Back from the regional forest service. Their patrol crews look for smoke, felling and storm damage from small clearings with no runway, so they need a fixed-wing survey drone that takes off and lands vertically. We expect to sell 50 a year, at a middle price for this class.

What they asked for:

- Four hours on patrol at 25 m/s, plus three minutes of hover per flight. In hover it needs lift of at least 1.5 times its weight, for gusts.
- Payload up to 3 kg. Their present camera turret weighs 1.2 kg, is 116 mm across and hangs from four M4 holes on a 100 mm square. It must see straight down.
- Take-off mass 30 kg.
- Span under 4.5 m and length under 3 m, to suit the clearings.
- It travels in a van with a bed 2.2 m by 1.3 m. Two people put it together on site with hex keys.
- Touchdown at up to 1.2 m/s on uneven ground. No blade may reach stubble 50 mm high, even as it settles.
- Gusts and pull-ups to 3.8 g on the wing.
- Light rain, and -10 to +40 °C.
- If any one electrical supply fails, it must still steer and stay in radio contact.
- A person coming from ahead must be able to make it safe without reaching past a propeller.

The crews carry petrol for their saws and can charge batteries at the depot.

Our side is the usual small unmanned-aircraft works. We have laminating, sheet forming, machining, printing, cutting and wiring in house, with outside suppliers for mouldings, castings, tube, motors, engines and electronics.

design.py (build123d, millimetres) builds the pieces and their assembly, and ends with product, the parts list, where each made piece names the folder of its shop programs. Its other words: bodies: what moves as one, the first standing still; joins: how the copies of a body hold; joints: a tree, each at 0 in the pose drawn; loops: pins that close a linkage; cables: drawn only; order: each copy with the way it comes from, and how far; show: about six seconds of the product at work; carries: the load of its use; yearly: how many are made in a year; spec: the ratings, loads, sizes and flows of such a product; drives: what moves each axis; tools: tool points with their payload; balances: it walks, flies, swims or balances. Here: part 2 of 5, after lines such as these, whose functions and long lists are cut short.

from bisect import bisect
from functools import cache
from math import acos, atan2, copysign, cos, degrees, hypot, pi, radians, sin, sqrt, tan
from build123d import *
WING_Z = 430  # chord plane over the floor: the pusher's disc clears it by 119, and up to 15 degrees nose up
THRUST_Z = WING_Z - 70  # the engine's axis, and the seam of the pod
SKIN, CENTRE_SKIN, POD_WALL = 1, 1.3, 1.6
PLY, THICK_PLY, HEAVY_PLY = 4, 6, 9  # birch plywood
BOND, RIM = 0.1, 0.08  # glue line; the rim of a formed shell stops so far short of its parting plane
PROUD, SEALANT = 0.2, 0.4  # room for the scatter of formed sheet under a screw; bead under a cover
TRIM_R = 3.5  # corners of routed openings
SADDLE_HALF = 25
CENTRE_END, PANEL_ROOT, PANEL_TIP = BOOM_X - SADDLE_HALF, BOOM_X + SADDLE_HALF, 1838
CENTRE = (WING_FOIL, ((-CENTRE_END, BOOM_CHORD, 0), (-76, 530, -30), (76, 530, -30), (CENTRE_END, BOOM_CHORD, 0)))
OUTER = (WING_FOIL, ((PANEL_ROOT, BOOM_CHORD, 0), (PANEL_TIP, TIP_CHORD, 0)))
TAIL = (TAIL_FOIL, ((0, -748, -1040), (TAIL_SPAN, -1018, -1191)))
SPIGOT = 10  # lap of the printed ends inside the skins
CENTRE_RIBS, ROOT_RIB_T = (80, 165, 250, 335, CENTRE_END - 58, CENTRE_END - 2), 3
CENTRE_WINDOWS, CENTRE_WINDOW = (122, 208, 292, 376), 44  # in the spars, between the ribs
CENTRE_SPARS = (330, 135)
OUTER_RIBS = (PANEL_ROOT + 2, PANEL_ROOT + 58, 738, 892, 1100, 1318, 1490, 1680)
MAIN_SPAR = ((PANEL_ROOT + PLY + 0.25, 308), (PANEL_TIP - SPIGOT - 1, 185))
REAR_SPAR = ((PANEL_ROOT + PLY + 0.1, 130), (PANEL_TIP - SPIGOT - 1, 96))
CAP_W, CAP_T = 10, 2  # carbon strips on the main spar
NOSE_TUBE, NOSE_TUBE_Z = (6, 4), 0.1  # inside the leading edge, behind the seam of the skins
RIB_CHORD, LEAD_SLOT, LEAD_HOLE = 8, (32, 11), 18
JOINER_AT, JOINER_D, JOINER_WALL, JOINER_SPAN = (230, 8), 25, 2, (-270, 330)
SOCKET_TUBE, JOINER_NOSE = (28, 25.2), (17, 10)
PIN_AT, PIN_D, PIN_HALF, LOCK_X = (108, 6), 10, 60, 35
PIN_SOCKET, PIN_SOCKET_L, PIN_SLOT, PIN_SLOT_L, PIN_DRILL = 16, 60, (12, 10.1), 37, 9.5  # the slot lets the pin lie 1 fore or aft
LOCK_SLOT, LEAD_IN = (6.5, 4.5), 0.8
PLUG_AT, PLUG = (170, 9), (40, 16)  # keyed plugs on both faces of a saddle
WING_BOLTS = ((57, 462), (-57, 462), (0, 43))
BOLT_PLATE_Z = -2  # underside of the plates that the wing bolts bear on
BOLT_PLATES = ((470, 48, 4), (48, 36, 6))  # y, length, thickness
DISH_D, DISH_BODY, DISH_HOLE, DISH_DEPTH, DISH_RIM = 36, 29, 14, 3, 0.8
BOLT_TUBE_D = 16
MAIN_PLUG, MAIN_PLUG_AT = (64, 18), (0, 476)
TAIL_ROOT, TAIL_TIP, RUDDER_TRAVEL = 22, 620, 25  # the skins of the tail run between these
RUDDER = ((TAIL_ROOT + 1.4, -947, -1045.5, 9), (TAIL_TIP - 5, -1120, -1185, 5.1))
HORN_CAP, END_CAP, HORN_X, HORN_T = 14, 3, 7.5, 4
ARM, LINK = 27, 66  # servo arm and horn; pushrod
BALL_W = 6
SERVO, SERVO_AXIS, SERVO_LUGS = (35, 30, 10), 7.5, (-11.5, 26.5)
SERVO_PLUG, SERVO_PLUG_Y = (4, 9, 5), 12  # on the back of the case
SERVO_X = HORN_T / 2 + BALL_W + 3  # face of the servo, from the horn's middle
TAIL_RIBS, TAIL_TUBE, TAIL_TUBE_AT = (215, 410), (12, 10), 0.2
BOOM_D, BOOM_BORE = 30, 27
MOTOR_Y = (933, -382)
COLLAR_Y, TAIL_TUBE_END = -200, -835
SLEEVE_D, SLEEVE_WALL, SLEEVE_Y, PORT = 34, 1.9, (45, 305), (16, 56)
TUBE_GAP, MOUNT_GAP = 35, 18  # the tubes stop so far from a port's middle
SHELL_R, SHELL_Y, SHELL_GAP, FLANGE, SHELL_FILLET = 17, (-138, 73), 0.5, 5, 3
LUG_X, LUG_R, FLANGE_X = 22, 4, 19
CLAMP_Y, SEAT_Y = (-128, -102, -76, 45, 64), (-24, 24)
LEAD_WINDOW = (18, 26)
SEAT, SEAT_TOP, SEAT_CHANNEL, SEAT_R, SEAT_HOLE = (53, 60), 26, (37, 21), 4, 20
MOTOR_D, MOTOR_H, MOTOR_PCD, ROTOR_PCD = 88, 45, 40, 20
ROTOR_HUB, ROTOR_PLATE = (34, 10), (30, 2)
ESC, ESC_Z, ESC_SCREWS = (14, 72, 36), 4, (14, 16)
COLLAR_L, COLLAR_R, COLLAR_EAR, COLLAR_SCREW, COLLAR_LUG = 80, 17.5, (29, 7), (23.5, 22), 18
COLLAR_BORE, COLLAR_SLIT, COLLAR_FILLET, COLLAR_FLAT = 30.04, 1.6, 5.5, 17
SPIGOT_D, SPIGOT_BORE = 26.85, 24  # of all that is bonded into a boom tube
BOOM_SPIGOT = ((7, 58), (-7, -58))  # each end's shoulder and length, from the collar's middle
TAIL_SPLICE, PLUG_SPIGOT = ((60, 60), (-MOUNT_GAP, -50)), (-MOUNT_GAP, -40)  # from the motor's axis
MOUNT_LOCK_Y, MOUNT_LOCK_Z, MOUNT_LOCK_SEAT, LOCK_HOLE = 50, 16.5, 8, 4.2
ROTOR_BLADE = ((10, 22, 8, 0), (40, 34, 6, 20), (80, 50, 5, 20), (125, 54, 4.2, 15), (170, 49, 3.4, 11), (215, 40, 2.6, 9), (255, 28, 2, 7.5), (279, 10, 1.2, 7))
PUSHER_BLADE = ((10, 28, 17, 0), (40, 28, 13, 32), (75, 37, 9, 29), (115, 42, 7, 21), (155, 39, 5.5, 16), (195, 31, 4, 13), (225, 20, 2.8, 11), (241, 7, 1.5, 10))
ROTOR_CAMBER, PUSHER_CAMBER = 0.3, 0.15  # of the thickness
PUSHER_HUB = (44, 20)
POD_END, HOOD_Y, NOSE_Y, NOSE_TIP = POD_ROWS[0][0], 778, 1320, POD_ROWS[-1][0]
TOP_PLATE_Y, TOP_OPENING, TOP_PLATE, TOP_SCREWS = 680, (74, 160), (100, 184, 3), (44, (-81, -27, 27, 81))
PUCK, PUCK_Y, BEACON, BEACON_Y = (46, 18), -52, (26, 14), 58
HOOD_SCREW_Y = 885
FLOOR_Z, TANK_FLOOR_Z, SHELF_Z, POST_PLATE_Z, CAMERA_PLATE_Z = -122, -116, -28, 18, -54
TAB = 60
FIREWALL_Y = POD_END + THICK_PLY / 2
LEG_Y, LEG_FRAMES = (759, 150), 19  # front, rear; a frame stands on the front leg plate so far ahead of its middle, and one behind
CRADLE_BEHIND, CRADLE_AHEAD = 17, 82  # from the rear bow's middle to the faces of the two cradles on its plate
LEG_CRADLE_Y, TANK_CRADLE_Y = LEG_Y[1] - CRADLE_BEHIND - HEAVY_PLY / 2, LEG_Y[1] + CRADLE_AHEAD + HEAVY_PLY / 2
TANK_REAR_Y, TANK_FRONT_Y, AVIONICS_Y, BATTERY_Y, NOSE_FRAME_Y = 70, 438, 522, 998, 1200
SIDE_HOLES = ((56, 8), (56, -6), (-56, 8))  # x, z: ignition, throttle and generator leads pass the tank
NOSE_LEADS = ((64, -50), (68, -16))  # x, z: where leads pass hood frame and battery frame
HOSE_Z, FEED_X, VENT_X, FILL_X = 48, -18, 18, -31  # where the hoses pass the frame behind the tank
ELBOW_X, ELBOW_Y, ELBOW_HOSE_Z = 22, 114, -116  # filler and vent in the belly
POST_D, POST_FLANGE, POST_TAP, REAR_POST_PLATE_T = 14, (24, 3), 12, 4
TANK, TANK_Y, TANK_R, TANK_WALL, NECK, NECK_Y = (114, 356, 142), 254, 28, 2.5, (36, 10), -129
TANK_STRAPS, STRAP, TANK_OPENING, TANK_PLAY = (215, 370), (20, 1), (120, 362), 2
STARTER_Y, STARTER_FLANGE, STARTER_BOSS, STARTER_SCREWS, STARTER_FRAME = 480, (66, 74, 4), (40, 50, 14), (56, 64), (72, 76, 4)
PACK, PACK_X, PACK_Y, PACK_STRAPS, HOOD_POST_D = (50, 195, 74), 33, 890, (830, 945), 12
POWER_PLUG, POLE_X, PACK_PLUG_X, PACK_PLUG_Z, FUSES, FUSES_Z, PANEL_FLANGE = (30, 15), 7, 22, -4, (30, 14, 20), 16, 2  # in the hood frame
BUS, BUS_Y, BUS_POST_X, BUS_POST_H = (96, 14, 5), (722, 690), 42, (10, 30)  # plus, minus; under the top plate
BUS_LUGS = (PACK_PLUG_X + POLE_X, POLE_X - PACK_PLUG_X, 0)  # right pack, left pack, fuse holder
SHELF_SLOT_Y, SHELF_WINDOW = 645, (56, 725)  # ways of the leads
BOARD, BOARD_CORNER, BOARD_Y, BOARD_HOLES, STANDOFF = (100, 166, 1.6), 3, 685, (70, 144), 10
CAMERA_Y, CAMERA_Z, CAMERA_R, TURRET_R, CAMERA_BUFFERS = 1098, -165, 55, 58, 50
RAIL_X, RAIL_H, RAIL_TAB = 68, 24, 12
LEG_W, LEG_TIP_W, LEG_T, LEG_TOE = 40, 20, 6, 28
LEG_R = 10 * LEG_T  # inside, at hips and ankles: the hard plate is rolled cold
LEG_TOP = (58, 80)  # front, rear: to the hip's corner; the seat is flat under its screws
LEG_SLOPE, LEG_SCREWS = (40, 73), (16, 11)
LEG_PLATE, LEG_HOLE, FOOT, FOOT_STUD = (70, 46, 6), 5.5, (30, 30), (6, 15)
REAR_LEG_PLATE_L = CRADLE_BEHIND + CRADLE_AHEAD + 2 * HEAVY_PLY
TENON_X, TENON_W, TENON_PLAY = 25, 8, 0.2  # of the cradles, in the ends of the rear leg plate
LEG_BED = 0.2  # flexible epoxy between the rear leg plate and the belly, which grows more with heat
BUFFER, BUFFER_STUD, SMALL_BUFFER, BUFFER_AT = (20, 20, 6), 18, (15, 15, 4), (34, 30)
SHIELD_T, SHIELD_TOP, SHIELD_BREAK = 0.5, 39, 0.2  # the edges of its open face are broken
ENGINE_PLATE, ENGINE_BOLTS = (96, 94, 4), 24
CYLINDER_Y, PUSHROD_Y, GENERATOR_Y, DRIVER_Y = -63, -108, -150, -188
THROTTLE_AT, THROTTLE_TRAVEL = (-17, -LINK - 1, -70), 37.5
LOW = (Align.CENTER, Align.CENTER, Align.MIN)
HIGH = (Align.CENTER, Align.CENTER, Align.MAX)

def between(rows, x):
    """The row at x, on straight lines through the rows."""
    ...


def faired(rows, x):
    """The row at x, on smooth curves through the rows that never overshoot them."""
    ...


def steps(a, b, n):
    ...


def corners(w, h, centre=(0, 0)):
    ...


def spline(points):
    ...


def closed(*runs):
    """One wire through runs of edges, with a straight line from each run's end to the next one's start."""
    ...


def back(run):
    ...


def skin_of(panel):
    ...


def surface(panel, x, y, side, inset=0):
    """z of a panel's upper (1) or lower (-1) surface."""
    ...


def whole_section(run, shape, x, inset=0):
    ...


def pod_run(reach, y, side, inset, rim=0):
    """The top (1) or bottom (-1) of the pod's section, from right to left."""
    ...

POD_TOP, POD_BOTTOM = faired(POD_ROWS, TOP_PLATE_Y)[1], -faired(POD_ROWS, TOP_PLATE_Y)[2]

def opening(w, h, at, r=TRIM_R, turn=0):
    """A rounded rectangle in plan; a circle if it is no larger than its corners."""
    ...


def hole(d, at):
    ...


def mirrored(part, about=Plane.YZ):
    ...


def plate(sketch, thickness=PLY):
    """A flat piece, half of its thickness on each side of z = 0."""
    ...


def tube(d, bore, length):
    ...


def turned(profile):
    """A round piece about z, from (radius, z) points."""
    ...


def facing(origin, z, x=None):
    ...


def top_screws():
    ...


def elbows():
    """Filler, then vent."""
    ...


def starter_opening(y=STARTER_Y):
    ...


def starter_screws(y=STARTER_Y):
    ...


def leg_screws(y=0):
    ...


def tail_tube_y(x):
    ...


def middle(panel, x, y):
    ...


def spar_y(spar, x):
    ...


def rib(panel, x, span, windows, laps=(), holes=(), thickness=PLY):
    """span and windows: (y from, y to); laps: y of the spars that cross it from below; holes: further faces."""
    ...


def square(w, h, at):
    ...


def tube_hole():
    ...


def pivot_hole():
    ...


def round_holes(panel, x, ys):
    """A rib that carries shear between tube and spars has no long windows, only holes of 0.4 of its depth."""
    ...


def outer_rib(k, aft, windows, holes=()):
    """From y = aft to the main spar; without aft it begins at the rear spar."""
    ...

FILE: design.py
def make_inner_aileron_rib():
    return outer_rib(3, 14, (), [tube_hole(), pivot_hole(), hole(LEAD_HOLE, (192, PLUG_AT[1])), *round_holes(OUTER, OUTER_RIBS[3], (152,))])


def make_panel_middle_rib():
    return outer_rib(4, None, ((130, 238),))


def make_outer_aileron_rib():
    return outer_rib(5, 14, ((122, 218),), [pivot_hole()])


def make_hatch_rib():
    return outer_rib(6, 14, ((118, 202),))


def make_panel_tip_rib():
    return outer_rib(7, 14, ((112, 184),))


def make_tail_root_rib():
    return tail_rib(TAIL_RIBS[0])


def make_tail_tip_rib():
    return tail_rib(TAIL_RIBS[1])


TAIL_SPAR = tuple((x, between(RUDDER, x)[0] + between(RUDDER, x)[2] + 4.5) for x in (TAIL_ROOT + 1, TAIL_TIP - SPIGOT - 1))


def tail_rib(x):
    aft, tube_y = spar_y(TAIL_SPAR, x) + PLY / 2 + 0.8, tail_tube_y(x)
    slot = opening(TAIL_TUBE[0] + 3, TAIL_TUBE[0] + 2 * BOND, (tube_y, 0), TAIL_TUBE[0] / 2)
    return rib(TAIL, x, (aft, between(TAIL[1], x)[0] - 5), ((aft + 10, tube_y - 16),), (), [slot])


def on_spar(line):
    """A frame at a spar's root: x along it, y up."""
    run = Vector(line[1]) - Vector(line[0])
    return facing(line[0], (run.Y, -run.X, 0), run)


def spar(panel, line, laps=(), windows=(), places=None):
    """A web between the skins. laps: (x, thickness) of the ribs that drop into it; windows: (x, length)."""
    (x0, _), (x1, _) = line
    along = lambda x: (x - x0) * (Vector(line[1]) - Vector(line[0])).length / (x1 - x0)
    edge = lambda x, side: side * min(side * surface(panel, x, spar_y(line, x) + dy, side, skin_of(panel) + BOND) for dy in (-PLY / 2, PLY / 2))
    xs = places or steps(x0, x1, 6)
    with BuildSketch() as s:
        Polygon(*((along(x), edge(x, -1)) for x in xs), *((along(x), edge(x, 1)) for x in xs[::-1]), align=None)
        for x, thickness in laps:
            with Locations((along(x), middle(panel, x, spar_y(line, x)) - BOND)):
                Rectangle(thickness + 0.3, 60, align=(Align.CENTER, Align.MIN), mode=Mode.SUBTRACT)
        for x, length in windows:
            with Locations((along(x), middle(panel, x, spar_y(line, x)))):
                SlotOverall(length, 0.55 * (edge(x, 1) - edge(x, -1)), mode=Mode.SUBTRACT)
    return plate(s.sketch)


def centre_spar_line(k):
    return (-CENTRE_END, CENTRE_SPARS[k]), (CENTRE_END, CENTRE_SPARS[k])


def centre_spar(k):
    half = steps(CENTRE[1][2][0], CENTRE_END, 6)
    laps = [(side * x, PLY if n else ROOT_RIB_T) for n, x in enumerate(CENTRE_RIBS) for side in (1, -1)]
    windows = [(0, 70), *((side * x, CENTRE_WINDOW) for x in CENTRE_WINDOWS for side in (1, -1))]
    return spar(CENTRE, centre_spar_line(k), laps, windows, [-x for x in half[::-1]] + half)


def make_centre_front_spar():
    return centre_spar(0)


def make_centre_rear_spar():
    return centre_spar(1)


def make_main_spar():
    return spar(OUTER, MAIN_SPAR)


def make_rear_spar():
    return spar(OUTER, REAR_SPAR, [(x, PLY) for x in OUTER_RIBS[1:] if x != OUTER_RIBS[4]])


def make_tail_spar():
    return spar(TAIL, TAIL_SPAR)


SPAR_CAP_L = 1250


def make_spar_cap():
    with BuildPart() as p:
        Box(SPAR_CAP_L, CAP_W, CAP_T, align=(Align.MIN, Align.CENTER, Align.CENTER))
    return p.part


def on_spar_cap(side):
    """Along the top (1) or bottom (-1) of the main spar's front face."""
    z0, z1 = (surface(OUTER, x, y + PLY / 2 + CAP_T, side, SKIN + 0.3) - side * CAP_W / 2 for x, y in MAIN_SPAR)
    length = (Vector(MAIN_SPAR[1]) - Vector(MAIN_SPAR[0])).length
    return on_spar(MAIN_SPAR) * Pos(1, z0, -(PLY + CAP_T) / 2 - BOND) * Rot(0, 0, degrees(atan2(z1 - z0, length)))


def nose_tube_line(panel, x0, x1):
    """Start and run of the carbon tube on which both skins are bonded at the leading edge."""
    a, b = (Vector(x, between(panel[1], x)[0], NOSE_TUBE_Z) for x in (x0, x1))
    return a - Vector(0, skin_of(panel) + BOND + NOSE_TUBE[0] / 2 * (b - a).length / (x1 - x0), 0), b - a


NOSE_TUBES = {"Centre nose tube": nose_tube_line(CENTRE, CENTRE_RIBS[0] - 2, CENTRE_END - 2), "Panel nose tube": nose_tube_line(OUTER, PANEL_ROOT + PLY + 1, PANEL_TIP - SPIGOT - 1)}


def bolt_plate(k, holes):
    """Tabbed between the root ribs; the wing bolts draw it down on the pod's posts, metal on metal."""
    y, length, thickness = BOLT_PLATES[k]
    with BuildSketch() as s:
        with Locations((0, y)):
            Rectangle(2 * CENTRE_RIBS[0] - ROOT_RIB_T - 2 * BOND, length)
            Rectangle(2 * CENTRE_RIBS[0] + ROOT_RIB_T, length - 20)
        for face in holes:
            add(face, mode=Mode.SUBTRACT)
    return plate(s.sketch, thickness)


def main_plug_hole():
    return opening(MAIN_PLUG[0] + 2 * BOND, MAIN_PLUG[1] + 2 * BOND, MAIN_PLUG_AT, 2)


def make_front_bolt_plate():
    return bolt_plate(0, [main_plug_hole(), *(hole(6.6, at) for at in WING_BOLTS[:2])])


def make_rear_bolt_plate():
    return bolt_plate(1, [hole(6.6, WING_BOLTS[2])])


def dish_slope(x, y):
    return (surface(CENTRE, x, y + 5, 1) - surface(CENTRE, x, y - 5, 1)) / 10


def bolt_tube_cut(k):
    """Length on its axis, and slope of the top end, of the front (0) or rear (1) bolt tube."""
    at = WING_BOLTS[2 * k]
    top = surface(CENTRE, *at, 1) + BOND - (DISH_DEPTH + BOND) * hypot(1, dish_slope(*at))
    return top - BOLT_PLATE_Z - BOLT_PLATES[k][2], dish_slope(*at)


def bolt_tube(k):
    """Leads a wing bolt from its dish down to the bolt plate, and keeps it and the rain out of the wing."""
    length, slope = bolt_tube_cut(k)
    with BuildPart() as p:
        add(tube(BOLT_TUBE_D, DISH_HOLE, length + BOLT_TUBE_D))
        split(bisect_by=Plane((0, 0, length), z_dir=(0, -slope, 1)), keep=Keep.BOTTOM)
    return p.part


def make_front_bolt_tube():
    return bolt_tube(0)


def make_rear_bolt_tube():
    return bolt_tube(1)


# ---------------------------------------------------------------- frames and floors of the pod

def pod_frame(y, windows, holes=(), thickness=PLY, top=None):
    """windows: (width, bottom, top)."""
    section = whole_section(pod_run, thickness / 2, y, POD_WALL + (BOND / 2 if y == FIREWALL_Y else 1.5 * BOND))
    with BuildSketch() as s:
        add(Plane.XZ.offset(-y).to_local_coords(Face(section)))
        for w, z0, z1 in windows:
            with Locations((0, (z0 + z1) / 2)):
                RectangleRounded(w, z1 - z0, 3 if w < TAB + 10 else 8, mode=Mode.SUBTRACT)
        for face in holes:
            add(face, mode=Mode.SUBTRACT)
        if top is not None:
            with Locations((0, top)):
                Rectangle(300, 200, align=(Align.CENTER, Align.MIN), mode=Mode.SUBTRACT)
    return plate(s.sketch, thickness)


REAR_POST_PLATE_Z = POST_PLATE_Z - POST_FLANGE[1] - REAR_POST_PLATE_T


def tab_slot(z, thickness, width=TAB):
    return square(width, thickness, (0, z + thickness / 2))


def leg_plate_notch():
    """Wider than the plate, so that the bays drain past it."""
    return square(LEG_PLATE[0] + 8, 2 * LEG_PLATE[2], (0, POD_BOTTOM + POD_WALL))


def cradle_notch():
    """The same for the rear leg plate, with two tenons left standing in it."""
    z = POD_BOTTOM + POD_WALL
    with BuildSketch() as s:
        add(leg_plate_notch().moved(Pos(0, LEG_BED)))
        with Locations((TENON_X, z), (-TENON_X, z)):
            Rectangle(TENON_W, 3 * LEG_PLATE[2], mode=Mode.SUBTRACT)
    return s.sketch


def rail_slots():
    return [square(PLY, RAIL_TAB, (side * RAIL_X, CAMERA_PLATE_Z + PLY + RAIL_H / 2)) for side in (1, -1)]


def nose_lead_holes(k):
    return [hole(12, (side * NOSE_LEADS[k][0], NOSE_LEADS[k][1])) for side in (1, -1)]


FIREWALL_HOLES = ((0, 48), (22, -52), (-22, -52), (0, -52))  # x, z: ignition lead, servo lead, fuel, generator
GROMMET, SEAL_GROMMET = (9, 12, 16, 1.5), (4, 8, 11, 1.5)  # bore, groove, flange, its thickness


def buffer_holes():
    return [hole(6.6, at) for at in corners(2 * BUFFER_AT[0], 2 * BUFFER_AT[1])]


def make_heat_shield():
    """Between firewall and engine buffers, facing the exhausts."""
    return pod_frame(POD_END, (), [*buffer_holes(), *(hole(GROMMET[2] + 1, at) for at in FIREWALL_HOLES[1:])], SHIELD_T, SHIELD_TOP)


def make_firewall():
    tab = tab_slot(REAR_POST_PLATE_Z, REAR_POST_PLATE_T + BOND, TAB / 2)
    return pod_frame(FIREWALL_Y, (), [*buffer_holes(), tab, *(hole(GROMMET[1], at) for at in FIREWALL_HOLES)], THICK_PLY)


def make_tank_rear_frame():
    hoses = [*((x, HOSE_Z) for x in (FEED_X, VENT_X, FILL_X)), *((x, ELBOW_HOSE_Z) for x, _ in elbows())]
    return pod_frame(TANK_REAR_Y, ((76, -96, -10),), [tab_slot(REAR_POST_PLATE_Z, REAR_POST_PLATE_T), *(hole(8, at) for at in (*hoses, *SIDE_HOLES))])


def cradle(y):
    """Stands on the rear leg plate, carries the tank's floor, and leads the landing load into the belly's sides."""
    tank = opening(TANK[0] + 2 * TANK_PLAY, 2 * TANK[2], (0, TANK_FLOOR_Z + PLY - TANK_PLAY + TANK[2]), TANK_R + TANK_PLAY)
    return pod_frame(y, ((TAB + 6, TANK_FLOOR_Z, -70),), [tank, cradle_notch()], HEAVY_PLY, top=-10)


def make_leg_cradle():
    return cradle(LEG_CRADLE_Y)


def make_tank_cradle():
    return cradle(TANK_CRADLE_Y)


def make_tank_front_frame():
    """Bonded all round, it shuts the fuel bay off from all contacts; three unbroken leads pass it in tight grommets."""
    return pod_frame(TANK_FRONT_Y, (), [tab_slot(POST_PLATE_Z, HEAVY_PLY), tab_slot(TANK_FLOOR_Z, PLY), *(hole(SEAL_GROMMET[1], at) for at in SIDE_HOLES)])


def make_avionics_frame():
    return pod_frame(AVIONICS_Y, ((100, FLOOR_Z, -40), (110, SHELF_Z, 6)), [tab_slot(POST_PLATE_Z, HEAVY_PLY)])


def make_leg_frame():
    return pod_frame(LEG_Y[0] - LEG_FRAMES, ((BOARD[0] + 4, FLOOR_Z, 0),), [leg_plate_notch()], top=-80)


def pack_plugs():
    return [(side * PACK_PLUG_X, PACK_PLUG_Z) for side in (1, -1)]


def make_hood_frame():
    """Sockets and fuses look forward from it, under the hood; power board and top plate come out through its windows."""
    seats = [opening(w + 2 * BOND, h + 2 * BOND, at) for (w, h), at in ((FUSES[:2], (0, FUSES_Z)), *((POWER_PLUG, at) for at in pack_plugs()))]
    return pod_frame(HOOD_Y, ((BOARD[0] + 4, FLOOR_Z, -40), (120, 28, 56)), [tab_slot(SHELF_Z, PLY), leg_plate_notch(), *seats, *nose_lead_holes(0)])


def make_battery_frame():
    return pod_frame(BATTERY_Y, ((100, FLOOR_Z, -68), (110, CAMERA_PLATE_Z, 100)), [*rail_slots(), *nose_lead_holes(1)], top=-2)


def make_nose_frame():
    """Its horns stand above the seam and keep the hood from shifting sideways."""
    return pod_frame(NOSE_FRAME_Y, ((100, CAMERA_PLATE_Z, 100),), rail_slots(), top=12)


def floor(y0, y1, width, holes=(), thickness=PLY, tabs=(TAB, TAB), reach=(0, 0)):
    """Between the frames at y0 and y1, with a tab on each that reaches so far past the frame's middle."""
    with BuildSketch() as s:
        with Locations((0, (y0 + y1) / 2)):
            Rectangle(width, y1 - y0 - PLY - 2 * BOND)
        for y, tab, past, way in zip((y0, y1), tabs, reach, (-1, 1)):
            with Locations((0, y + way * (past - BOND - 10))):
                Rectangle(tab, 20)
        for face in holes:
            add(face, mode=Mode.SUBTRACT)
    return plate(s.sketch, thickness)


def make_rear_post_plate():
    """Of aluminium; the rear post stands on it, and is screwed to it from below."""
    holes = [hole(6.6, WING_BOLTS[2]), opening(26, 56, (0, -14), 8)]
    return floor(FIREWALL_Y + 1, TANK_REAR_Y, 54, holes, REAR_POST_PLATE_T, (TAB / 2, TAB), (4, 2))


def make_front_post_plate():
    holes = [main_plug_hole(), *(hole(POST_D + 2 * BOND, at) for at in WING_BOLTS[:2])]
    return floor(TANK_FRONT_Y, AVIONICS_Y, 138, holes, HEAVY_PLY, reach=(2, 2))


def make_tank_floor():
    return floor(LEG_CRADLE_Y - 5, TANK_FRONT_Y, TAB, [opening(30, 100, (0, 292), 10)], reach=(0, 2))


def bus_posts(k):
    return [(side * BUS_POST_X, BUS_Y[k]) for side in (1, -1)]


def board_posts():
    return corners(*BOARD_HOLES, (0, BOARD_Y))


def make_power_floor():
    return floor(AVIONICS_Y, HOOD_Y, 86, [*(hole(3.4, at) for at in board_posts()), opening(46, 90, (0, BOARD_Y - 5), 10)], reach=(2, 0))


def make_avionics_shelf():
    """The four round holes let a driver reach the power board's screws from the top plate's opening."""
    ways = [opening(72, 18, (0, SHELF_SLOT_Y), 6), *(opening(16, 50, (side * SHELF_WINDOW[0], SHELF_WINDOW[1]), 6) for side in (1, -1))]
    return floor(AVIONICS_Y, HOOD_Y, 140, [*ways, *(hole(4.5, at) for k in (0, 1) for at in bus_posts(k)), *(hole(9, at) for at in board_posts())], reach=(2, 2))


def make_battery_floor():
    return floor(HOOD_Y, BATTERY_Y, 2 * PACK_X + PACK[0], [hole(4.5, (0, HOOD_SCREW_Y))], reach=(0, 2))


def camera_buffers():
    return corners(2 * CAMERA_BUFFERS, 2 * CAMERA_BUFFERS, (0, CAMERA_Y))


def make_camera_plate():
    holes = [hole(2 * TURRET_R + 6, (0, CAMERA_Y)), *(hole(4.5, at) for at in camera_buffers())]
    return floor(BATTERY_Y, NOSE_FRAME_Y, 144, holes, reach=(2, 2))


def make_camera_rail():
    """Stands on edge along each side of the camera plate, and carries it from frame to frame."""
    return floor(BATTERY_Y, NOSE_FRAME_Y, RAIL_H, tabs=(RAIL_TAB, RAIL_TAB), reach=(2, 2))


# ---------------------------------------------------------------- metal pieces

def mount_lugs(ys):
    return [(side * LUG_X, y) for y in ys for side in (1, -1)]


def mount_plan():
    with BuildSketch() as s:
        with Locations((0, sum(SHELL_Y) / 2)):
            Rectangle(2 * FLANGE_X, SHELL_Y[1] - SHELL_Y[0])
        with Locations([(0, y) for y in CLAMP_Y + SEAT_Y]):
            SlotCenterToCenter(2 * LUG_X, 2 * LUG_R)
        fillet([v for v in s.vertices() if abs(abs(v.X) - FLANGE_X) < 0.01 and SHELL_Y[0] < v.Y < SHELL_Y[1]], 2.2)
    return s.face()


def mount_shell(clamp_hole, window):
    """Half of a motor mount's split sleeve, about the boom's axis."""
    with BuildPart() as p:
        with BuildSketch(Plane.XZ) as s:
            Circle(SHELL_R)
            Rectangle(2 * (LUG_X + LUG_R + 1), 2 * (SHELL_GAP + FLANGE))
            fillet([v for v in s.vertices() if abs(v.X) < SHELL_R], SHELL_FILLET)
            Circle(BOOM_D / 2, mode=Mode.SUBTRACT)
        extrude(amount=200, both=True)
        extrude(mount_plan().moved(Pos(0, 0, SHELL_GAP)), amount=SHELL_R, dir=(0, 0, 1), mode=Mode.INTERSECT)
        with Locations(mount_lugs(CLAMP_Y)):
            Hole(clamp_hole / 2)
        with Locations(mount_lugs(SEAT_Y)):
            Hole(1.7)
        if window:
            extrude(opening(*LEAD_WINDOW, (0, 0), 5), amount=2 * SHELL_R, mode=Mode.SUBTRACT)
        else:  # a lock screw keeps the mount from turning on the boom
            with Locations((0, MOUNT_LOCK_Y, MOUNT_LOCK_Z)):
                Cylinder(MOUNT_LOCK_SEAT / 2, 2, align=LOW, mode=Mode.SUBTRACT)
                Hole(LOCK_HOLE / 2)
    return p.part


def make_upper_mount_shell():
    return mount_shell(3.4, False)


def make_lower_mount_shell():
    return mount_shell(3, True)


SEAT_FOOT, SEAT_TAP = SHELL_GAP + FLANGE, 10


def motor_screws():
    return corners(MOTOR_PCD / sqrt(2), MOTOR_PCD / sqrt(2))


def make_motor_seat():
    """Stands astride the mount's upper shell; the controller is screwed to its inboard side."""
    with BuildPart() as p:
        with BuildSketch(Plane.XY.offset(SEAT_FOOT)):
            RectangleRounded(*SEAT, SEAT_R)
        extrude(amount=SEAT_TOP - SEAT_FOOT)
        Box(SEAT_CHANNEL[0], SEAT[1], SEAT_CHANNEL[1], align=LOW, mode=Mode.SUBTRACT)
        Hole(SEAT_HOLE / 2)
        with Locations(motor_screws()):
            Hole(2.25)
        with Locations([facing((x, y, SEAT_FOOT), (0, 0, -1)) for x, y in mount_lugs(SEAT_Y)]):
            CounterBoreHole(1.25, 1.5, SEAT_TAP, SEAT_TAP + 1)
        with Locations([facing((0, side * ESC_SCREWS[0], ESC_SCREWS[1]), (1, 0, 0)) for side in (1, -1)]):
            Cylinder(1.5, SEAT[0], mode=Mode.SUBTRACT)
    return p.part


def rotor_screws():
    return [(ROTOR_PCD / 2 * cos(k * pi / 2), ROTOR_PCD / 2 * sin(k * pi / 2)) for k in range(4)]


def make_rotor_plate():
    with BuildSketch() as s:
        Circle(ROTOR_PLATE[0] / 2)
        Circle(3, mode=Mode.SUBTRACT)
        with Locations(rotor_screws()):
            Circle(1.7, mode=Mode.SUBTRACT)
    return plate(s.sketch, ROTOR_PLATE[1])


def collar_section():
    with BuildSketch() as s:
        Circle(COLLAR_R)
        Rectangle(COLLAR_EAR[0], 2 * COLLAR_EAR[1], align=(Align.MIN, Align.CENTER))
        fillet([v for v in s.vertices() if 0 < v.X < COLLAR_R], COLLAR_FILLET)
        fillet(s.vertices().group_by(Axis.X)[-1], 1.5)
        with Locations((0, -COLLAR_FLAT)):  # seat of the lock screw
            Rectangle(2 * COLLAR_R, 2, align=(Align.CENTER, Align.MAX), mode=Mode.SUBTRACT)
    return s.face()


COLLAR_NECK = COLLAR_R + 2  # the ear is cut back to here between its lugs


def make_boom_collar():
    """A slit clamp, bonded on the wing boom; the tail boom is clamped in it, and locked by a screw from below. Its two lugs point inboard."""
    with BuildPart() as p:
        extrude(Plane.XZ * collar_section(), amount=COLLAR_L / 2, both=True)
        with Locations(Rot(90, 0, 0)):
            Cylinder(COLLAR_BORE / 2, COLLAR_L, mode=Mode.SUBTRACT)
        chamfer([e for e in p.edges().filter_by(GeomType.CIRCLE) if e.is_closed], LEAD_IN)
        Cylinder(LOCK_HOLE / 2, COLLAR_R, align=HIGH, mode=Mode.SUBTRACT)
        Box(COLLAR_EAR[0], COLLAR_L, COLLAR_SLIT, align=(Align.MIN, Align.CENTER, Align.CENTER), mode=Mode.SUBTRACT)
        for face in collar_notches():
            extrude(face, amount=COLLAR_R, both=True, mode=Mode.SUBTRACT)
        with Locations([(COLLAR_SCREW[0], side * COLLAR_SCREW[1], 0) for side in (1, -1)]):
            Cylinder(2.25, COLLAR_EAR[1], align=LOW, mode=Mode.SUBTRACT)
            Cylinder(2, COLLAR_EAR[1], align=HIGH, mode=Mode.SUBTRACT)
    return p.part


def collar_notches():
    length = 2 * COLLAR_SCREW[1] - COLLAR_LUG
    return [opening(24, length, (COLLAR_NECK + 12, 2 * k * COLLAR_SCREW[1]), 4.5) for k in (-1, 0, 1)]


def make_boom_sleeve():
    """Joins the boom's tubes inside the saddle; the leads enter by its port"""
    with BuildPart() as p:
        with BuildSketch(Plane.YZ.offset(SLEEVE_Y[0] - PLUG_AT[0])):
            Circle(SLEEVE_D / 2)
            Circle(SLEEVE_D / 2 - SLEEVE_WALL, mode=Mode.SUBTRACT)
        extrude(amount=SLEEVE_Y[1] - SLEEVE_Y[0])
        extrude(opening(PORT[1], PORT[0], (0, 0), 7), amount=SLEEVE_D, mode=Mode.SUBTRACT)
    return p.part


def make_wing_joiner():
    return tube(JOINER_D, JOINER_D - 2 * JOINER_WALL, JOINER_SPAN[1] - JOINER_SPAN[0])


def make_joiner_nose():
    """Bonded in each end of a wing joiner, to lead it into the carbon tubes"""
    r, shank, bore = JOINER_D / 2 - BOND, JOINER_D / 2 - JOINER_WALL - BOND, JOINER_NOSE[0] / 2 - 1.5
    return turned(((bore, JOINER_NOSE[1]), (JOINER_NOSE[0] / 2, JOINER_NOSE[1]), (r, 1), (r, 0), (shank, 0), (shank, -SPIGOT), (shank - 1.5, -SPIGOT), (shank - 1.5, 0)))


def make_lock_pin():
    """Sets the incidence, and keeps centre wing, saddle and panel together by its two screws"""
    with BuildPart() as p:
        Cylinder(PIN_D / 2, 2 * PIN_HALF)
        chamfer(p.edges().filter_by(GeomType.CIRCLE), LEAD_IN)
        with Locations([facing((0, 0, side * LOCK_X), (0, 1, 0)) for side in (1, -1)]):
            Hole(2)
    return p.part


def pin_slot():
    with BuildSketch() as s:
        SlotOverall(*PIN_SLOT)
    return s.face()


def lock_slot():
    with BuildSketch() as s:
        with Locations((LOCK_X - SADDLE_HALF, 0)):
            SlotOverall(*LOCK_SLOT, rotation=90)
    return s.face()

def make_pin_socket():
    """Holds the lock pin up and down only: fore and aft, the joiner alone places the wing"""
    with BuildPart() as p:
        with BuildSketch(Plane.YZ):
            Rectangle(PIN_SOCKET, PIN_SOCKET)
            Circle(PIN_DRILL / 2, mode=Mode.SUBTRACT)
        extrude(amount=PIN_SOCKET_L)
        extrude(Plane.YZ * pin_slot(), amount=PIN_SLOT_L, mode=Mode.SUBTRACT)
        chamfer(p.faces().sort_by(Axis.X)[0].inner_wires()[0].edges(), LEAD_IN)
        extrude(lock_slot(), amount=PIN_SOCKET, mode=Mode.SUBTRACT)
    return p.part


def spigot(shoulder, length):
    """(radius, z) from the chamfered end of a spigot to its shoulder; a negative length points down."""
    end, r = shoulder + length, SPIGOT_D / 2
    return (r - 0.5, end), (r, end - copysign(2, length)), (r, shoulder), (BOOM_D / 2, shoulder)


POST_L = WING_Z + BOLT_PLATE_Z - THRUST_Z - POST_PLATE_Z
HOOD_POST_L, HOOD_POST_TAP = POD_TOP - POD_WALL - FLOOR_Z - PLY, 12
# Turned pieces: (radius, z) from the free end toward the chuck, along the outside.
POST_PROFILE = ((POST_D / 2 - 1, POST_L), (POST_D / 2, POST_L - 1), (POST_D / 2, 0), (POST_FLANGE[0] / 2, 0), (POST_FLANGE[0] / 2, -POST_FLANGE[1]))
PLUG_NOSE = ((5, SHELL_Y[1] + 12), (12, SHELL_Y[1] + 7), (BOOM_D / 2, SHELL_Y[1] + 1))
PLUG_FLOOR = SHELL_Y[1] - 11  # of its bore


def make_wing_post():
    """Tapped at the top for the wing bolt, and at the foot."""
    with BuildPart() as p:
        add(turned((*POST_PROFILE, (0, -POST_FLANGE[1]), (0, POST_L))))
        with Locations(Pos(0, 0, POST_L), Pos(0, 0, -POST_FLANGE[1]) * Rot(180, 0, 0)):
            CounterBoreHole(2.5, 3, POST_TAP, POST_TAP + 1.6)
    return p.part


def boom_insert(profile, lock_z, port):
    """Turned about the boom's axis, with a tapped hole toward +y for a lock screw, and opposite it a port for the leads"""
    with BuildPart() as p:
        add(turned(profile))
        with Locations(facing((0, 0, lock_z), (0, 1, 0))):
            Cylinder(2, BOOM_D, align=LOW, mode=Mode.SUBTRACT)
        if port:
            with BuildSketch(Plane.XZ):
                RectangleRounded(*LEAD_WINDOW, 5)
            extrude(amount=BOOM_D, mode=Mode.SUBTRACT)
    return p.part


def two_spigots(top, bottom):
    return *spigot(*top), *spigot(*bottom)[::-1], (SPIGOT_BORE / 2, sum(bottom)), (SPIGOT_BORE / 2, sum(top))


def make_boom_spigot():
    """Bonded in the rear boom tube; its other end slides into the wing boom, and its band takes the collar's lock screw."""
    return boom_insert(two_spigots(*BOOM_SPIGOT), 0, False)


def make_tail_splice():
    """Bonded into both tubes inside the rear mount, it carries the tail."""
    return boom_insert(two_spigots(*TAIL_SPLICE), MOUNT_LOCK_Y, True)


def make_boom_plug():
    """Bonded into the front boom tube; it closes the front mount, which is locked to it."""
    bore = SPIGOT_BORE / 2
    return boom_insert((*PLUG_NOSE, *spigot(*PLUG_SPIGOT)[::-1], (bore, sum(PLUG_SPIGOT)), (bore, PLUG_FLOOR), (0, PLUG_FLOOR), (0, PLUG_NOSE[0][1])), MOUNT_LOCK_Y, True)


def make_bolt_dish():
    return turned(((DISH_D / 2, DISH_RIM), (DISH_D / 2, 0), (DISH_BODY / 2, 0), (DISH_BODY / 2, -DISH_DEPTH), (DISH_HOLE / 2, -DISH_DEPTH),
                   (DISH_HOLE / 2, DISH_RIM - DISH_DEPTH), (DISH_BODY / 2, DISH_RIM)))


def make_hood_post():
    """Stands between the packs and takes the hood's screw; it is spun by hand onto a screw that is bonded in the floor"""
    with BuildPart() as p:
        Cylinder(HOOD_POST_D / 2, HOOD_POST_L, align=LOW)
        with Locations(Pos(0, 0, HOOD_POST_L), Rot(180, 0, 0)):
            CounterBoreHole(1.65, 2, HOOD_POST_TAP, HOOD_POST_TAP + 1.15)
    return p.part


def make_top_plate():
    with BuildSketch() as s:
        RectangleRounded(*TOP_PLATE[:2], 4)
        with Locations(top_screws()):
            Circle(1.5, mode=Mode.SUBTRACT)
        with Locations((0, PUCK_Y), (0, BEACON_Y)):
            Circle(4, mode=Mode.SUBTRACT)
    return plate(s.sketch, TOP_PLATE[2])


def engine_bolts():
    return [(ENGINE_BOLTS * cos(k * pi / 2), ENGINE_BOLTS * sin(k * pi / 2)) for k in range(4)]


def throttle_servo_screws():
    return [(THROTTLE_AT[0] + SERVO_X + SERVO[0] / 2, THROTTLE_AT[2] + y) for y in SERVO_LUGS]


def make_engine_plate():
    """Between buffers and engine; the hook at its foot holds the throttle servo."""
    far, low = THROTTLE_AT[0] + SERVO_X + SERVO[0] + SERVO_PLUG[0] + 0.5, THROTTLE_AT[2] - SERVO_AXIS - 0.5
    with BuildSketch() as s:
        RectangleRounded(*ENGINE_PLATE[:2], 12)
        Polygon((far, -40), (far, low), (4, low), (4, low - 9), (far + 7, low - 9), (far + 7, -40), align=None)
        Circle(12, mode=Mode.SUBTRACT)
        for places, d in ((corners(2 * BUFFER_AT[0], 2 * BUFFER_AT[1]), 6.6), (engine_bolts(), 5.5), (throttle_servo_screws(), 2.5)):
            with Locations(places):
                Circle(d / 2, mode=Mode.SUBTRACT)
    return plate(s.sketch, ENGINE_PLATE[2])


LEG_DROP = THRUST_Z + POD_BOTTOM - PROUD - FOOT[1] - LEG_T


def leg_setback(k):
    return (LEG_R + LEG_T / 2) * tan(radians(LEG_SLOPE[k]) / 2)


def leg_taper(k):
    """Length of the straight between hip and ankle, along which the strip narrows."""
    return LEG_DROP / sin(radians(LEG_SLOPE[k])) - 2 * leg_setback(k)


def leg_line(k):
    """The middle of a leg bow's strip, from foot to foot."""
    ankle = LEG_TOP[k] + LEG_DROP / tan(radians(LEG_SLOPE[k]))
    right = [(LEG_TOP[k], -LEG_T / 2), *((x, -LEG_T / 2 - LEG_DROP) for x in (ankle, ankle + leg_setback(k) + LEG_TOE))]
    return [(-x, z) for x, z in right[::-1]] + right


def feet(k):
    return [side * (leg_line(k)[-1][0] - LEG_TOE / 2) for side in (1, -1)]


def leg_bow(k):
    slope, length = radians(LEG_SLOPE[k]), leg_taper(k)
    with BuildPart() as p:
        with BuildSketch(Plane.XZ):
            with BuildLine():
                FilletPolyline(leg_line(k), radius=LEG_R + LEG_T / 2)
            trace(line_width=LEG_T)
        extrude(amount=LEG_W / 2, both=True)
        for side in (1, -1):
            down = Vector(side * cos(slope), 0, -sin(slope))
            with BuildSketch(Plane(Vector(side * LEG_TOP[k], 0, -LEG_T / 2) + down * leg_setback(k), x_dir=down, z_dir=(side * sin(slope), 0, cos(slope)))):
                Polygon((0, LEG_W / 2), (length, LEG_TIP_W / 2), (length + 100, LEG_TIP_W / 2), (length + 100, LEG_W), (0, LEG_W), align=None)
                mirror(about=Plane.XZ)
            extrude(amount=80, both=True, mode=Mode.SUBTRACT)
        with Locations(leg_screws()):
            Hole(LEG_HOLE / 2, 2 * LEG_T)
        with Locations([(x, 0, -LEG_DROP) for x in feet(k)]):
            Hole(3.3, 2 * LEG_T)
    return p.part


def make_front_legs():
    return leg_bow(0)


def make_rear_legs():
    return leg_bow(1)


def make_leg_plate():
    with BuildSketch() as s:
        RectangleRounded(*LEG_PLATE[:2], 4)
        with Locations(leg_screws()):
            Circle(2.5, mode=Mode.SUBTRACT)
    return plate(s.sketch, LEG_PLATE[2])


def make_rear_leg_plate():
    """About its bow's middle; its length is the lever against feet that drag."""
    with BuildSketch() as s:
        with Locations((0, (CRADLE_AHEAD - CRADLE_BEHIND) / 2)):
            RectangleRounded(LEG_PLATE[0], REAR_LEG_PLATE_L, 4)
            with Locations(corners(2 * TENON_X, REAR_LEG_PLATE_L)):
                Rectangle(TENON_W + 2 * TENON_PLAY, 2 * (HEAVY_PLY + TENON_PLAY), mode=Mode.SUBTRACT)
        with Locations(leg_screws()):
            Circle(2.5, mode=Mode.SUBTRACT)
    return plate(s.sketch, LEG_PLATE[2])


def make_starter_frame():
    """Bonded inside the belly, to take the starter controller's screws"""
    with BuildSketch() as s:
        RectangleRounded(*STARTER_FRAME[:2], 6)
        add(starter_opening(0), mode=Mode.SUBTRACT)
        with Locations(starter_screws(0)):
            Circle(1.5, mode=Mode.SUBTRACT)
    return plate(s.sketch, STARTER_FRAME[2])


def make_bus_bar():
    with BuildSketch() as s:
        RectangleRounded(*BUS[:2], 2)
        for places, d in (((BUS_POST_X, -BUS_POST_X), 4.5), (BUS_LUGS, 5)):
            with Locations([(x, 0) for x in places]):
                Circle(d / 2, mode=Mode.SUBTRACT)
    return plate(s.sketch, BUS[2])


def make_power_board():
    with BuildPart() as p:
        with BuildSketch():
            RectangleRounded(*BOARD[:2], BOARD_CORNER)
            with Locations(corners(*BOARD_HOLES)):
                Circle(1.6, mode=Mode.SUBTRACT)
        extrude(amount=BOARD[2])
    return p.part


def tank_body(inset=0):
    with BuildPart() as p:
        Box(*(v - 2 * inset for v in TANK))
        fillet(p.edges(), TANK_R - inset)
        with Locations((0, NECK_Y, 0)):
            Cylinder(NECK[0] / 2 - inset, TANK[2] / 2 + NECK[1], align=LOW)
        fillet(p.edges().filter_by(GeomType.CIRCLE).filter_by(lambda e: e.is_closed).sort_by(Axis.Z)[0], 2 + inset)
    return p.part


def make_fuel_tank():  # 5 litres, at the centre of gravity
    with BuildPart() as p:
        add(tank_body())
        add(tank_body(TANK_WALL), mode=Mode.SUBTRACT)
    return p.part


AUTOPILOT, PAD_T = (46, 96, 30), 6


def make_autopilot_pad():
    with BuildSketch() as s:
        RectangleRounded(*AUTOPILOT[:2], 4)
    return plate(s.sketch, PAD_T)


# ---------------------------------------------------------------- bought pieces

def carbon_tube(y0, y1):
    return tube(BOOM_D, BOOM_BORE, y1 - y0)


BOOM_TUBES = {"Front boom tube": (PLUG_AT[0] + TUBE_GAP, MOTOR_Y[0] - MOUNT_GAP), "Middle boom tube": (COLLAR_Y + BOOM_SPIGOT[0][0], PLUG_AT[0] - TUBE_GAP),
              "Rear boom tube": (MOTOR_Y[1] + MOUNT_GAP, COLLAR_Y + BOOM_SPIGOT[1][0]), "Tail boom tube": (TAIL_TUBE_END, MOTOR_Y[1] - TAIL_SPLICE[0][0])}
PANEL_TUBE_L = OUTER_RIBS[3] + PLY / 2 - PANEL_ROOT


def make_motor_base():
    with BuildPart() as p:
        add(turned(((12, 0), (26, 0), (28, 2), (28, 8), (15, 8), (15, 36), (12, 36), (12, 30), (9, 30), (9, 6), (12, 6))))
        with Locations(motor_screws()):
            Cylinder(2, 7, align=LOW, mode=Mode.SUBTRACT)
    return p.part


def make_motor_stator():
    with BuildPart() as p:
        with BuildSketch(Plane.XY.offset(11)):
            Circle(40)
            Circle(15, mode=Mode.SUBTRACT)
            with PolarLocations(35, 24):
                Rectangle(12, 1.6, mode=Mode.SUBTRACT)
        extrude(amount=22)
    return p.part


def make_motor_bell():
    r = MOTOR_D / 2
    with BuildPart() as p:
        add(turned(((0, 1), (6, 1), (6, 38), (r - 7, 38), (r - 3.5, 35), (r - 3.5, 9), (r, 9), (r, 37), (r - 4, 41), (19, 42), (17, MOTOR_H), (5, MOTOR_H), (5, MOTOR_H + 4), (0, MOTOR_H + 4))))
        with BuildSketch(Plane.XY.offset(36)):
            with PolarLocations(29, 6):
                SlotOverall(20, 11, rotation=90)
        extrude(amount=8, mode=Mode.SUBTRACT)
        with Locations([(x, y, MOTOR_H) for x, y in rotor_screws()]):
            Hole(1.5, 6.5)
    return p.part


def blade(rows, camber, hand):
    """Along +x; it pulls toward +z when it turns left (hand 1) or right (-1)."""
    def section(r, chord, thick, angle):
        sides = [[spline([(r, hand * (0.42 - s * s) * chord, thick * (side * 1.3 * s * (1 - s * s) + 4 * camber * s * s * (1 - s * s))) for s in steps(0, 1, 6)])] for side in (1, -1)]
        return closed(sides[0], back(sides[1])).rotate(Axis.X, hand * angle)
    return Solid.make_loft([section(r, *faired(rows, r)) for r in steps(rows[0][0], rows[-1][0], 16)])


def propeller(rows, camber, hub, hand, bore, holes, hole_d):
    with BuildPart() as p:
        Cylinder(hub[0] / 2, hub[1])
        with PolarLocations(0, 2):
            add(blade(rows, camber, hand))
        with Locations((0, 0, hub[1] / 2), (0, 0, -hub[1] / 2 - 10)):
            Cylinder(hub[0] / 2 + 1, 10, align=LOW, mode=Mode.SUBTRACT)
        Hole(bore / 2)
        with Locations(holes):
            Hole(hole_d / 2)
    return p.part


def make_left_hand_rotor():
    return propeller(ROTOR_BLADE, ROTOR_CAMBER, ROTOR_HUB, 1, 10.1, rotor_screws(), 3.2)


def make_right_hand_rotor():
    return propeller(ROTOR_BLADE, ROTOR_CAMBER, ROTOR_HUB, -1, 10.1, rotor_screws(), 3.2)


DRIVE_PINS = ((13, 0), (-13, 0))


def make_pusher():
    return propeller(PUSHER_BLADE, PUSHER_CAMBER, PUSHER_HUB, -1, 10.1, DRIVE_PINS, 4.1)


def make_spinner_nut():
    with BuildPart() as p:
        with BuildSketch(Plane.XZ):
            with BuildLine():
                dome = Spline((19, 4), (15, 15), (0, 27), tangents=((0, 1), (-1, 0.3)))
                Polyline(dome @ 1, (0, 16), (5, 16), (5, 0), (19, 0), dome @ 0)
            make_face()
        revolve(axis=Axis.Z)
        with Locations(facing((0, 0, 20), (1, 0, 0))):  # for a tommy bar
            Hole(2)
    return p.part


def make_motor_controller():
    with BuildPart() as p:
        Box(*ESC, align=(Align.MIN, Align.CENTER, Align.CENTER))
        fillet(p.edges().filter_by(Axis.X), 4)
        with Locations([(ESC[0], 0, z) for z in (-13, -8, -3, 2)]):  # cooling ribs
            Box(6, ESC[1], 2.5, mode=Mode.SUBTRACT)
        with Locations([facing((0, side * ESC_SCREWS[0], ESC_SCREWS[1] - ESC_Z), (1, 0, 0)) for side in (1, -1)]):
            Cylinder(1.7, 2 * ESC[0], mode=Mode.SUBTRACT)
    return p.part


def along_y(profile):
    """A round body about y, from (radius, y) points."""
    return turned(profile).rotate(Axis.X, -90)


def make_engine_block():
    """Crankcase, two finned cylinders with rocker boxes and pushrod tubes, carburettor and generator housing."""
    across = lambda x, y=CYLINDER_Y, z=0: facing((x, y, z), (1, 0, 0), (0, 1, 0))
    with BuildPart() as p:
        with Locations(across(20)):
            Box(44, 44, 16, align=LOW)
            Cylinder(18, 64, align=LOW)
        with Locations([across(36, *at) for at in corners(35, 35, (CYLINDER_Y, 0))]):  # base screws
            Cylinder(3.5, 4, align=LOW)
        for x in steps(44, 80, 8):
            with BuildSketch(Plane(across(x))):
                RectangleRounded(48, 46, 14)
            extrude(amount=1.6)
        with BuildSketch(Plane(across(83))):
            RectangleRounded(48, 44, 12)
        extrude(amount=13)
        for z in (-10.5, 10.5):
            with BuildSketch(Plane(across(93, CYLINDER_Y - 19, z))):
                SlotOverall(68, 16)
            extrude(amount=15, taper=8)
            with Locations(across(25, PUSHROD_Y, z)):
                Cylinder(3, 70, align=LOW)
        with Locations(facing((86, CYLINDER_Y, 18), (0.5, 0, 1))):  # spark plug and its cap
            Cylinder(6.5, 22, align=LOW)
        with BuildLine() as intake:
            FilletPolyline((0, THROTTLE_AT[1], -46), (89, THROTTLE_AT[1], -46), (89, THROTTLE_AT[1], -18), radius=14)
        with BuildSketch(Plane(intake.line @ 0, z_dir=intake.line % 0)):
            Circle(5)
        sweep(path=intake.line)
        mirror(about=Plane.YZ)
        add(along_y(((0, 0), (33, 0), (33, -10), (27, -12), (27, -30), (30, -34), (30, -92), (35, -100), (35, -118), (39, -122), (39, GENERATOR_Y), (7.55, GENERATOR_Y), (7.55, -100), (0, -100))))
        with Locations((0, -24, 24)):  # pad of the ignition box
            Box(24, 24, 10, align=LOW)
        with Locations((0, *THROTTLE_AT[1:])):
            Box(26, 30, 24)
            Cylinder(8, 44, align=LOW)
        with Locations(facing((0, THROTTLE_AT[1] - 15, THROTTLE_AT[2]), (0, -1, 0))):  # air filter
            Cylinder(11.5, 22, align=LOW)
        with Locations(across(-13, *THROTTLE_AT[1:])):
            Cylinder(2.55, 20, align=LOW, mode=Mode.SUBTRACT)
        with Locations([facing((x, 0, z), (0, 1, 0)) for x, z in engine_bolts()]):
            Hole(2.5, 10)
    return p.part


def engine_screws():
    boxes = [facing((side * 108, CYLINDER_Y + y, z), (side, 0, 0)) for side in (1, -1) for y in (-41, 3) for z in (-10.5, 10.5)]
    housing = [Rot(0, 45 + 90 * k, 0) * Pos(0, GENERATOR_Y + 22, 39) for k in range(4)]
    return [*boxes, *(Pos(side * 91, CYLINDER_Y + 11, 22) for side in (1, -1)), *housing]


def make_engine_screw():
    with BuildPart() as p:
        Cylinder(2.75, 2, align=LOW)
        with BuildSketch(Plane.XY.offset(2)):
            RegularPolygon(1.4, 6)
        extrude(amount=-1.3, mode=Mode.SUBTRACT)
    return p.part


def make_right_exhaust():
    with BuildPart() as p:
        with BuildLine() as header:
            FilletPolyline((78, CYLINDER_Y + 24, 8), (78, 2, 8), (64, 2, -8), (66, 2, -58), (66, -10, -58), radius=9)
        with BuildSketch(Plane(header.line @ 0, z_dir=header.line % 0)):
            Circle(4.5)
        sweep(path=header.line)
        with Locations((66, 0, -58)):
            add(along_y(((0, -6), (9, -6), (14, -12), (14, -48), (9, -54), (5, -54), (5, -62), (4, -62), (4, -50), (0, -50))))
    return p.part


def make_left_exhaust():
    return mirrored(make_right_exhaust())


def make_engine_ignition():
    with BuildPart() as p:
        with Locations((0, -24, 34)):
            Box(34, 40, 32, align=LOW)
        fillet(p.edges(), 2)
    return p.part


def make_engine_shaft():
    """Crankshaft's end with the generator's drum, the propeller driver and its two pins."""
    end = DRIVER_Y - PUSHER_HUB[1] - 14
    with BuildPart() as p:
        add(along_y(((0, -100.5), (7.5, -100.5), (7.5, GENERATOR_Y - 1), (36, GENERATOR_Y - 1), (36, GENERATOR_Y - 22), (32, GENERATOR_Y - 26), (21, GENERATOR_Y - 28), (21, DRIVER_Y), (5, DRIVER_Y), (5, end), (0, end))))
        with Locations([facing((x, DRIVER_Y, z), (0, -1, 0)) for x, z in DRIVE_PINS]):
            Cylinder(2, 10, align=LOW)
    return p.part


def lever(x0, thickness, eye):
    with BuildPart() as p:
        with BuildSketch(Plane.YZ.offset(x0)):
            Circle(4.8)
            Polygon((4, 0), (-4, 0), (-3.5, -ARM), (3.5, -ARM), align=None)
            with Locations((0, -ARM)):
                Circle(3.8)
                Circle(eye / 2, mode=Mode.SUBTRACT)
        extrude(amount=thickness)
    return p.part


def make_engine_throttle():
    with BuildPart() as p:
        add(lever(-HORN_T / 2, HORN_T, 3.1))
        with Locations(Rot(0, 90, 0)):
            Cylinder(2.5, 23.5, align=LOW)
    return p.part


def make_servo_case():
    """About its output, which looks toward -x."""
    with BuildPart() as p:
        with Locations((0.3, -SERVO_AXIS, 0)):
            Box(SERVO[0] - 0.3, *SERVO[1:], align=(Align.MIN, Align.MIN, Align.CENTER))
        with BuildSketch(Plane.XY.offset(-1)):
            with Locations((SERVO[0] / 2, sum(SERVO_LUGS) / 2)):
                SlotCenterToCenter(SERVO_LUGS[1] - SERVO_LUGS[0], 6.5, rotation=90)
            with Locations([(SERVO[0] / 2, y) for y in SERVO_LUGS]):
                Circle(1.35, mode=Mode.SUBTRACT)
        extrude(amount=2)
        with Locations(Rot(0, 90, 0)):
            Cylinder(3.03, 8.2, align=LOW, mode=Mode.SUBTRACT)
    return p.part


def make_servo_plug():
    with BuildPart() as p:
        with Locations((SERVO[0], SERVO_PLUG_Y, 0)):
            Box(*SERVO_PLUG, align=(Align.MIN, Align.CENTER, Align.CENTER))
        chamfer(p.faces().sort_by(Axis.X)[-1].edges(), 0.5)
    return p.part


def make_servo_output():
    with BuildPart() as p:
        add(lever(-3, 3, 3))
        with Locations(Rot(0, 90, 0)):
            Cylinder(3, 8, align=LOW)
    return p.part


ROD_END = (12, 4.5, 7.94, 21, 10)  # eye, its width, ball, centre to the shank's end, thread


def make_rod_end():
    """The ball's bore runs along x; the shank points to +y."""
    with BuildPart() as p:
        with Locations(Rot(0, 90, 0)):
            Cylinder(ROD_END[0] / 2, ROD_END[1])
        with Locations(facing((0, ROD_END[3], 0), (0, -1, 0))):
            Cylinder(3.25, ROD_END[3] - 5, align=LOW)
            Cylinder(1.5, ROD_END[4], align=LOW, mode=Mode.SUBTRACT)
        Sphere(ROD_END[2] / 2 + 0.03, mode=Mode.SUBTRACT)
    return p.part


def make_rod_end_ball():
    with BuildPart() as p:
        Sphere(ROD_END[2] / 2)
        Box(BALL_W, 10, 10, mode=Mode.INTERSECT)
        with Locations(Rot(0, 90, 0)):
            Cylinder(1.5, BALL_W, mode=Mode.SUBTRACT)
    return p.part


def make_turret_base():
    """About the point where pan and tilt axes meet."""
    top = CAMERA_PLATE_Z + PLY + SMALL_BUFFER[1] - CAMERA_Z
    with BuildPart() as p:
        with BuildSketch(Plane.XY.offset(top)):
            RectangleRounded(2 * CAMERA_BUFFERS + 16, 2 * CAMERA_BUFFERS + 16, 8)
            with Locations(corners(2 * CAMERA_BUFFERS, 2 * CAMERA_BUFFERS)):
                Circle(2.25, mode=Mode.SUBTRACT)
        extrude(amount=4)
        add(turned(((20.05, CAMERA_R + 17), (48, CAMERA_R + 17), (48, top + 1), (0, top + 1), (0, CAMERA_R + 37), (20.05, CAMERA_R + 37))))
    return p.part


def make_turret_yoke():
    with BuildPart() as p:
        add(turned(((0, -18), (TURRET_R - 6, -18), (TURRET_R, -6), (TURRET_R, CAMERA_R + 12), (TURRET_R - 4, CAMERA_R + 16), (20, CAMERA_R + 16), (20, CAMERA_R + 36.5), (0, CAMERA_R + 36.5))))
        with Locations((0, 0, CAMERA_R + 2)):
            Box(84, 200, 100, align=HIGH, mode=Mode.SUBTRACT)
        with Locations(Rot(0, 90, 0)):
            Cylinder(10.05, 102, mode=Mode.SUBTRACT)
    return p.part


LENSES = ((-15, 17), (19, 12))  # x and radius: optical, thermal


def make_turret_camera():
    with BuildPart() as p:
        Sphere(CAMERA_R)
        with Locations((0, -8, 0)):
            Box(83, 2 * CAMERA_R - 8, 2 * CAMERA_R, mode=Mode.INTERSECT)
        with Locations(Rot(0, 90, 0)):
            Cylinder(10, 101)
        for x, r in LENSES:
            with Locations(facing((x, CAMERA_R - 12, 0), (0, 1, 0))):
                Hole(r, 4)
    return p.part


def block(size, r=2):
    """A module's case, standing on z = 0."""
    with BuildPart() as p:
        with BuildSketch():
            RectangleRounded(*size[:2], r)
        extrude(amount=size[2])
    return p.part


def make_radio():
    """Its own fan stands on fins on the front half of its case"""
    with BuildPart() as p:
        add(block(RADIO))
        lid = Plane((0, (RADIO[1] - RADIO_FAN[0]) / 2, RADIO[2]))
        with BuildSketch(lid):
            with GridLocations(RADIO_FIN_PITCH, 0, RADIO_FINS, 1):
                Rectangle(RADIO_FIN[0], RADIO_FAN[0])
        extrude(amount=RADIO_FIN[1])
        with BuildSketch(lid.offset(RADIO_FIN[1])):  # frame and hub; the blades are left out
            RectangleRounded(RADIO_FAN[0], RADIO_FAN[0], 2)
            Circle(RADIO_FAN_BORE / 2, mode=Mode.SUBTRACT)
            Circle(RADIO_FAN_HUB / 2)
        extrude(amount=RADIO_FAN[1])
    return p.part


def dome(d, h):
    with BuildPart() as p:
        Cylinder(d / 2, h, align=LOW)
        fillet(p.edges().sort_by(Axis.Z)[-1], min(0.45 * d, 0.6 * h))
    return p.part


def connector(size, length, male, r=2, nose=None, play=0.2, flange=0):
    """Half of a keyed connector. Its face lies on z = 0 and its body below; the plug's trapezoidal nose, with its lead-in, stands out of it."""
    with BuildPart() as p:
        for margin, depth in ((0, length), (flange, PANEL_FLANGE)):
            with BuildSketch():
                Circle(size[0] / 2 + margin) if size[0] == size[1] else RectangleRounded(size[0] + 2 * margin, size[1] + 2 * margin, r + margin)
            extrude(amount=-depth)
        with BuildSketch():
            w, h = nose or (size[0] - 6, size[1] - 5)
            Trapezoid(w + play * (not male), h + play * (not male), 80)
        extrude(amount=6 if male else -6.2, mode=Mode.ADD if male else Mode.SUBTRACT)
        if male:
            chamfer(p.faces().sort_by(Axis.Z)[-1].edges(), LEAD_IN)
    return p.part


def make_fuse_holder():
    """Its face lies on z = 0, with the grips of two blade fuses."""
    with BuildPart() as p:
        for margin, depth in ((0, FUSES[2]), (PANEL_FLANGE, PANEL_FLANGE)):
            with BuildSketch():
                RectangleRounded(FUSES[0] + 2 * margin, FUSES[1] + 2 * margin, TRIM_R + margin)
            extrude(amount=-depth)
        with GridLocations(14, 0, 2, 1):
            Box(11, 4, 5, align=LOW)
    return p.part


def make_starter_controller():
    """Its flange seats under the belly on z = 0, with the fins in the air stream; the boss with its sockets reaches inside."""
    with BuildPart() as p:
        with BuildSketch():
            RectangleRounded(*STARTER_FLANGE[:2], 5)
            with Locations(starter_screws(0)):
                Circle(1.7, mode=Mode.SUBTRACT)
        extrude(amount=-STARTER_FLANGE[2])
        add(block(STARTER_BOSS, 3))
        with GridLocations(6, 0, 8, 1):
            Box(1.5, STARTER_FLANGE[1], STARTER_FLANGE[2] + 12, align=HIGH)
    return p.part


def rubber_buffer(d, h, thread, stud=0):
    """A tapped hole on top; below, a stud or another hole."""
    with BuildPart() as p:
        Cylinder(d / 2, h, align=LOW)
        with Locations(Pos(0, 0, h), *([] if stud else [Rot(180, 0, 0)])):
            Hole(thread / 2, thread)
        if stud:
            Cylinder(thread / 2, stud, align=HIGH)
    return p.part


def hexagon(thread, flats, height):
    """A nut or a standoff."""
    with BuildPart() as p:
        with BuildSketch():
            RegularPolygon(flats / 2, 6, major_radius=False)
            Circle(thread / 2, mode=Mode.SUBTRACT)
        extrude(amount=height)
    return p.part


def bus_post(height):
    with BuildPart() as p:
        with BuildSketch():
            RegularPolygon(4.5, 6, major_radius=False)
        extrude(amount=height)
        with Locations(Pos(0, 0, height), Rot(180, 0, 0)):
            Hole(2, 4.5)
    return p.part


def strap(w, h, r):
    with BuildPart() as p:
        with BuildSketch(Plane.XZ):
            RectangleRounded(w + 2 * STRAP[1], h + 2 * STRAP[1], r + STRAP[1])
            RectangleRounded(w, h, r, mode=Mode.SUBTRACT)
        extrude(amount=STRAP[0] / 2, both=True)
    return p.part


BUNG_PITCH = 10
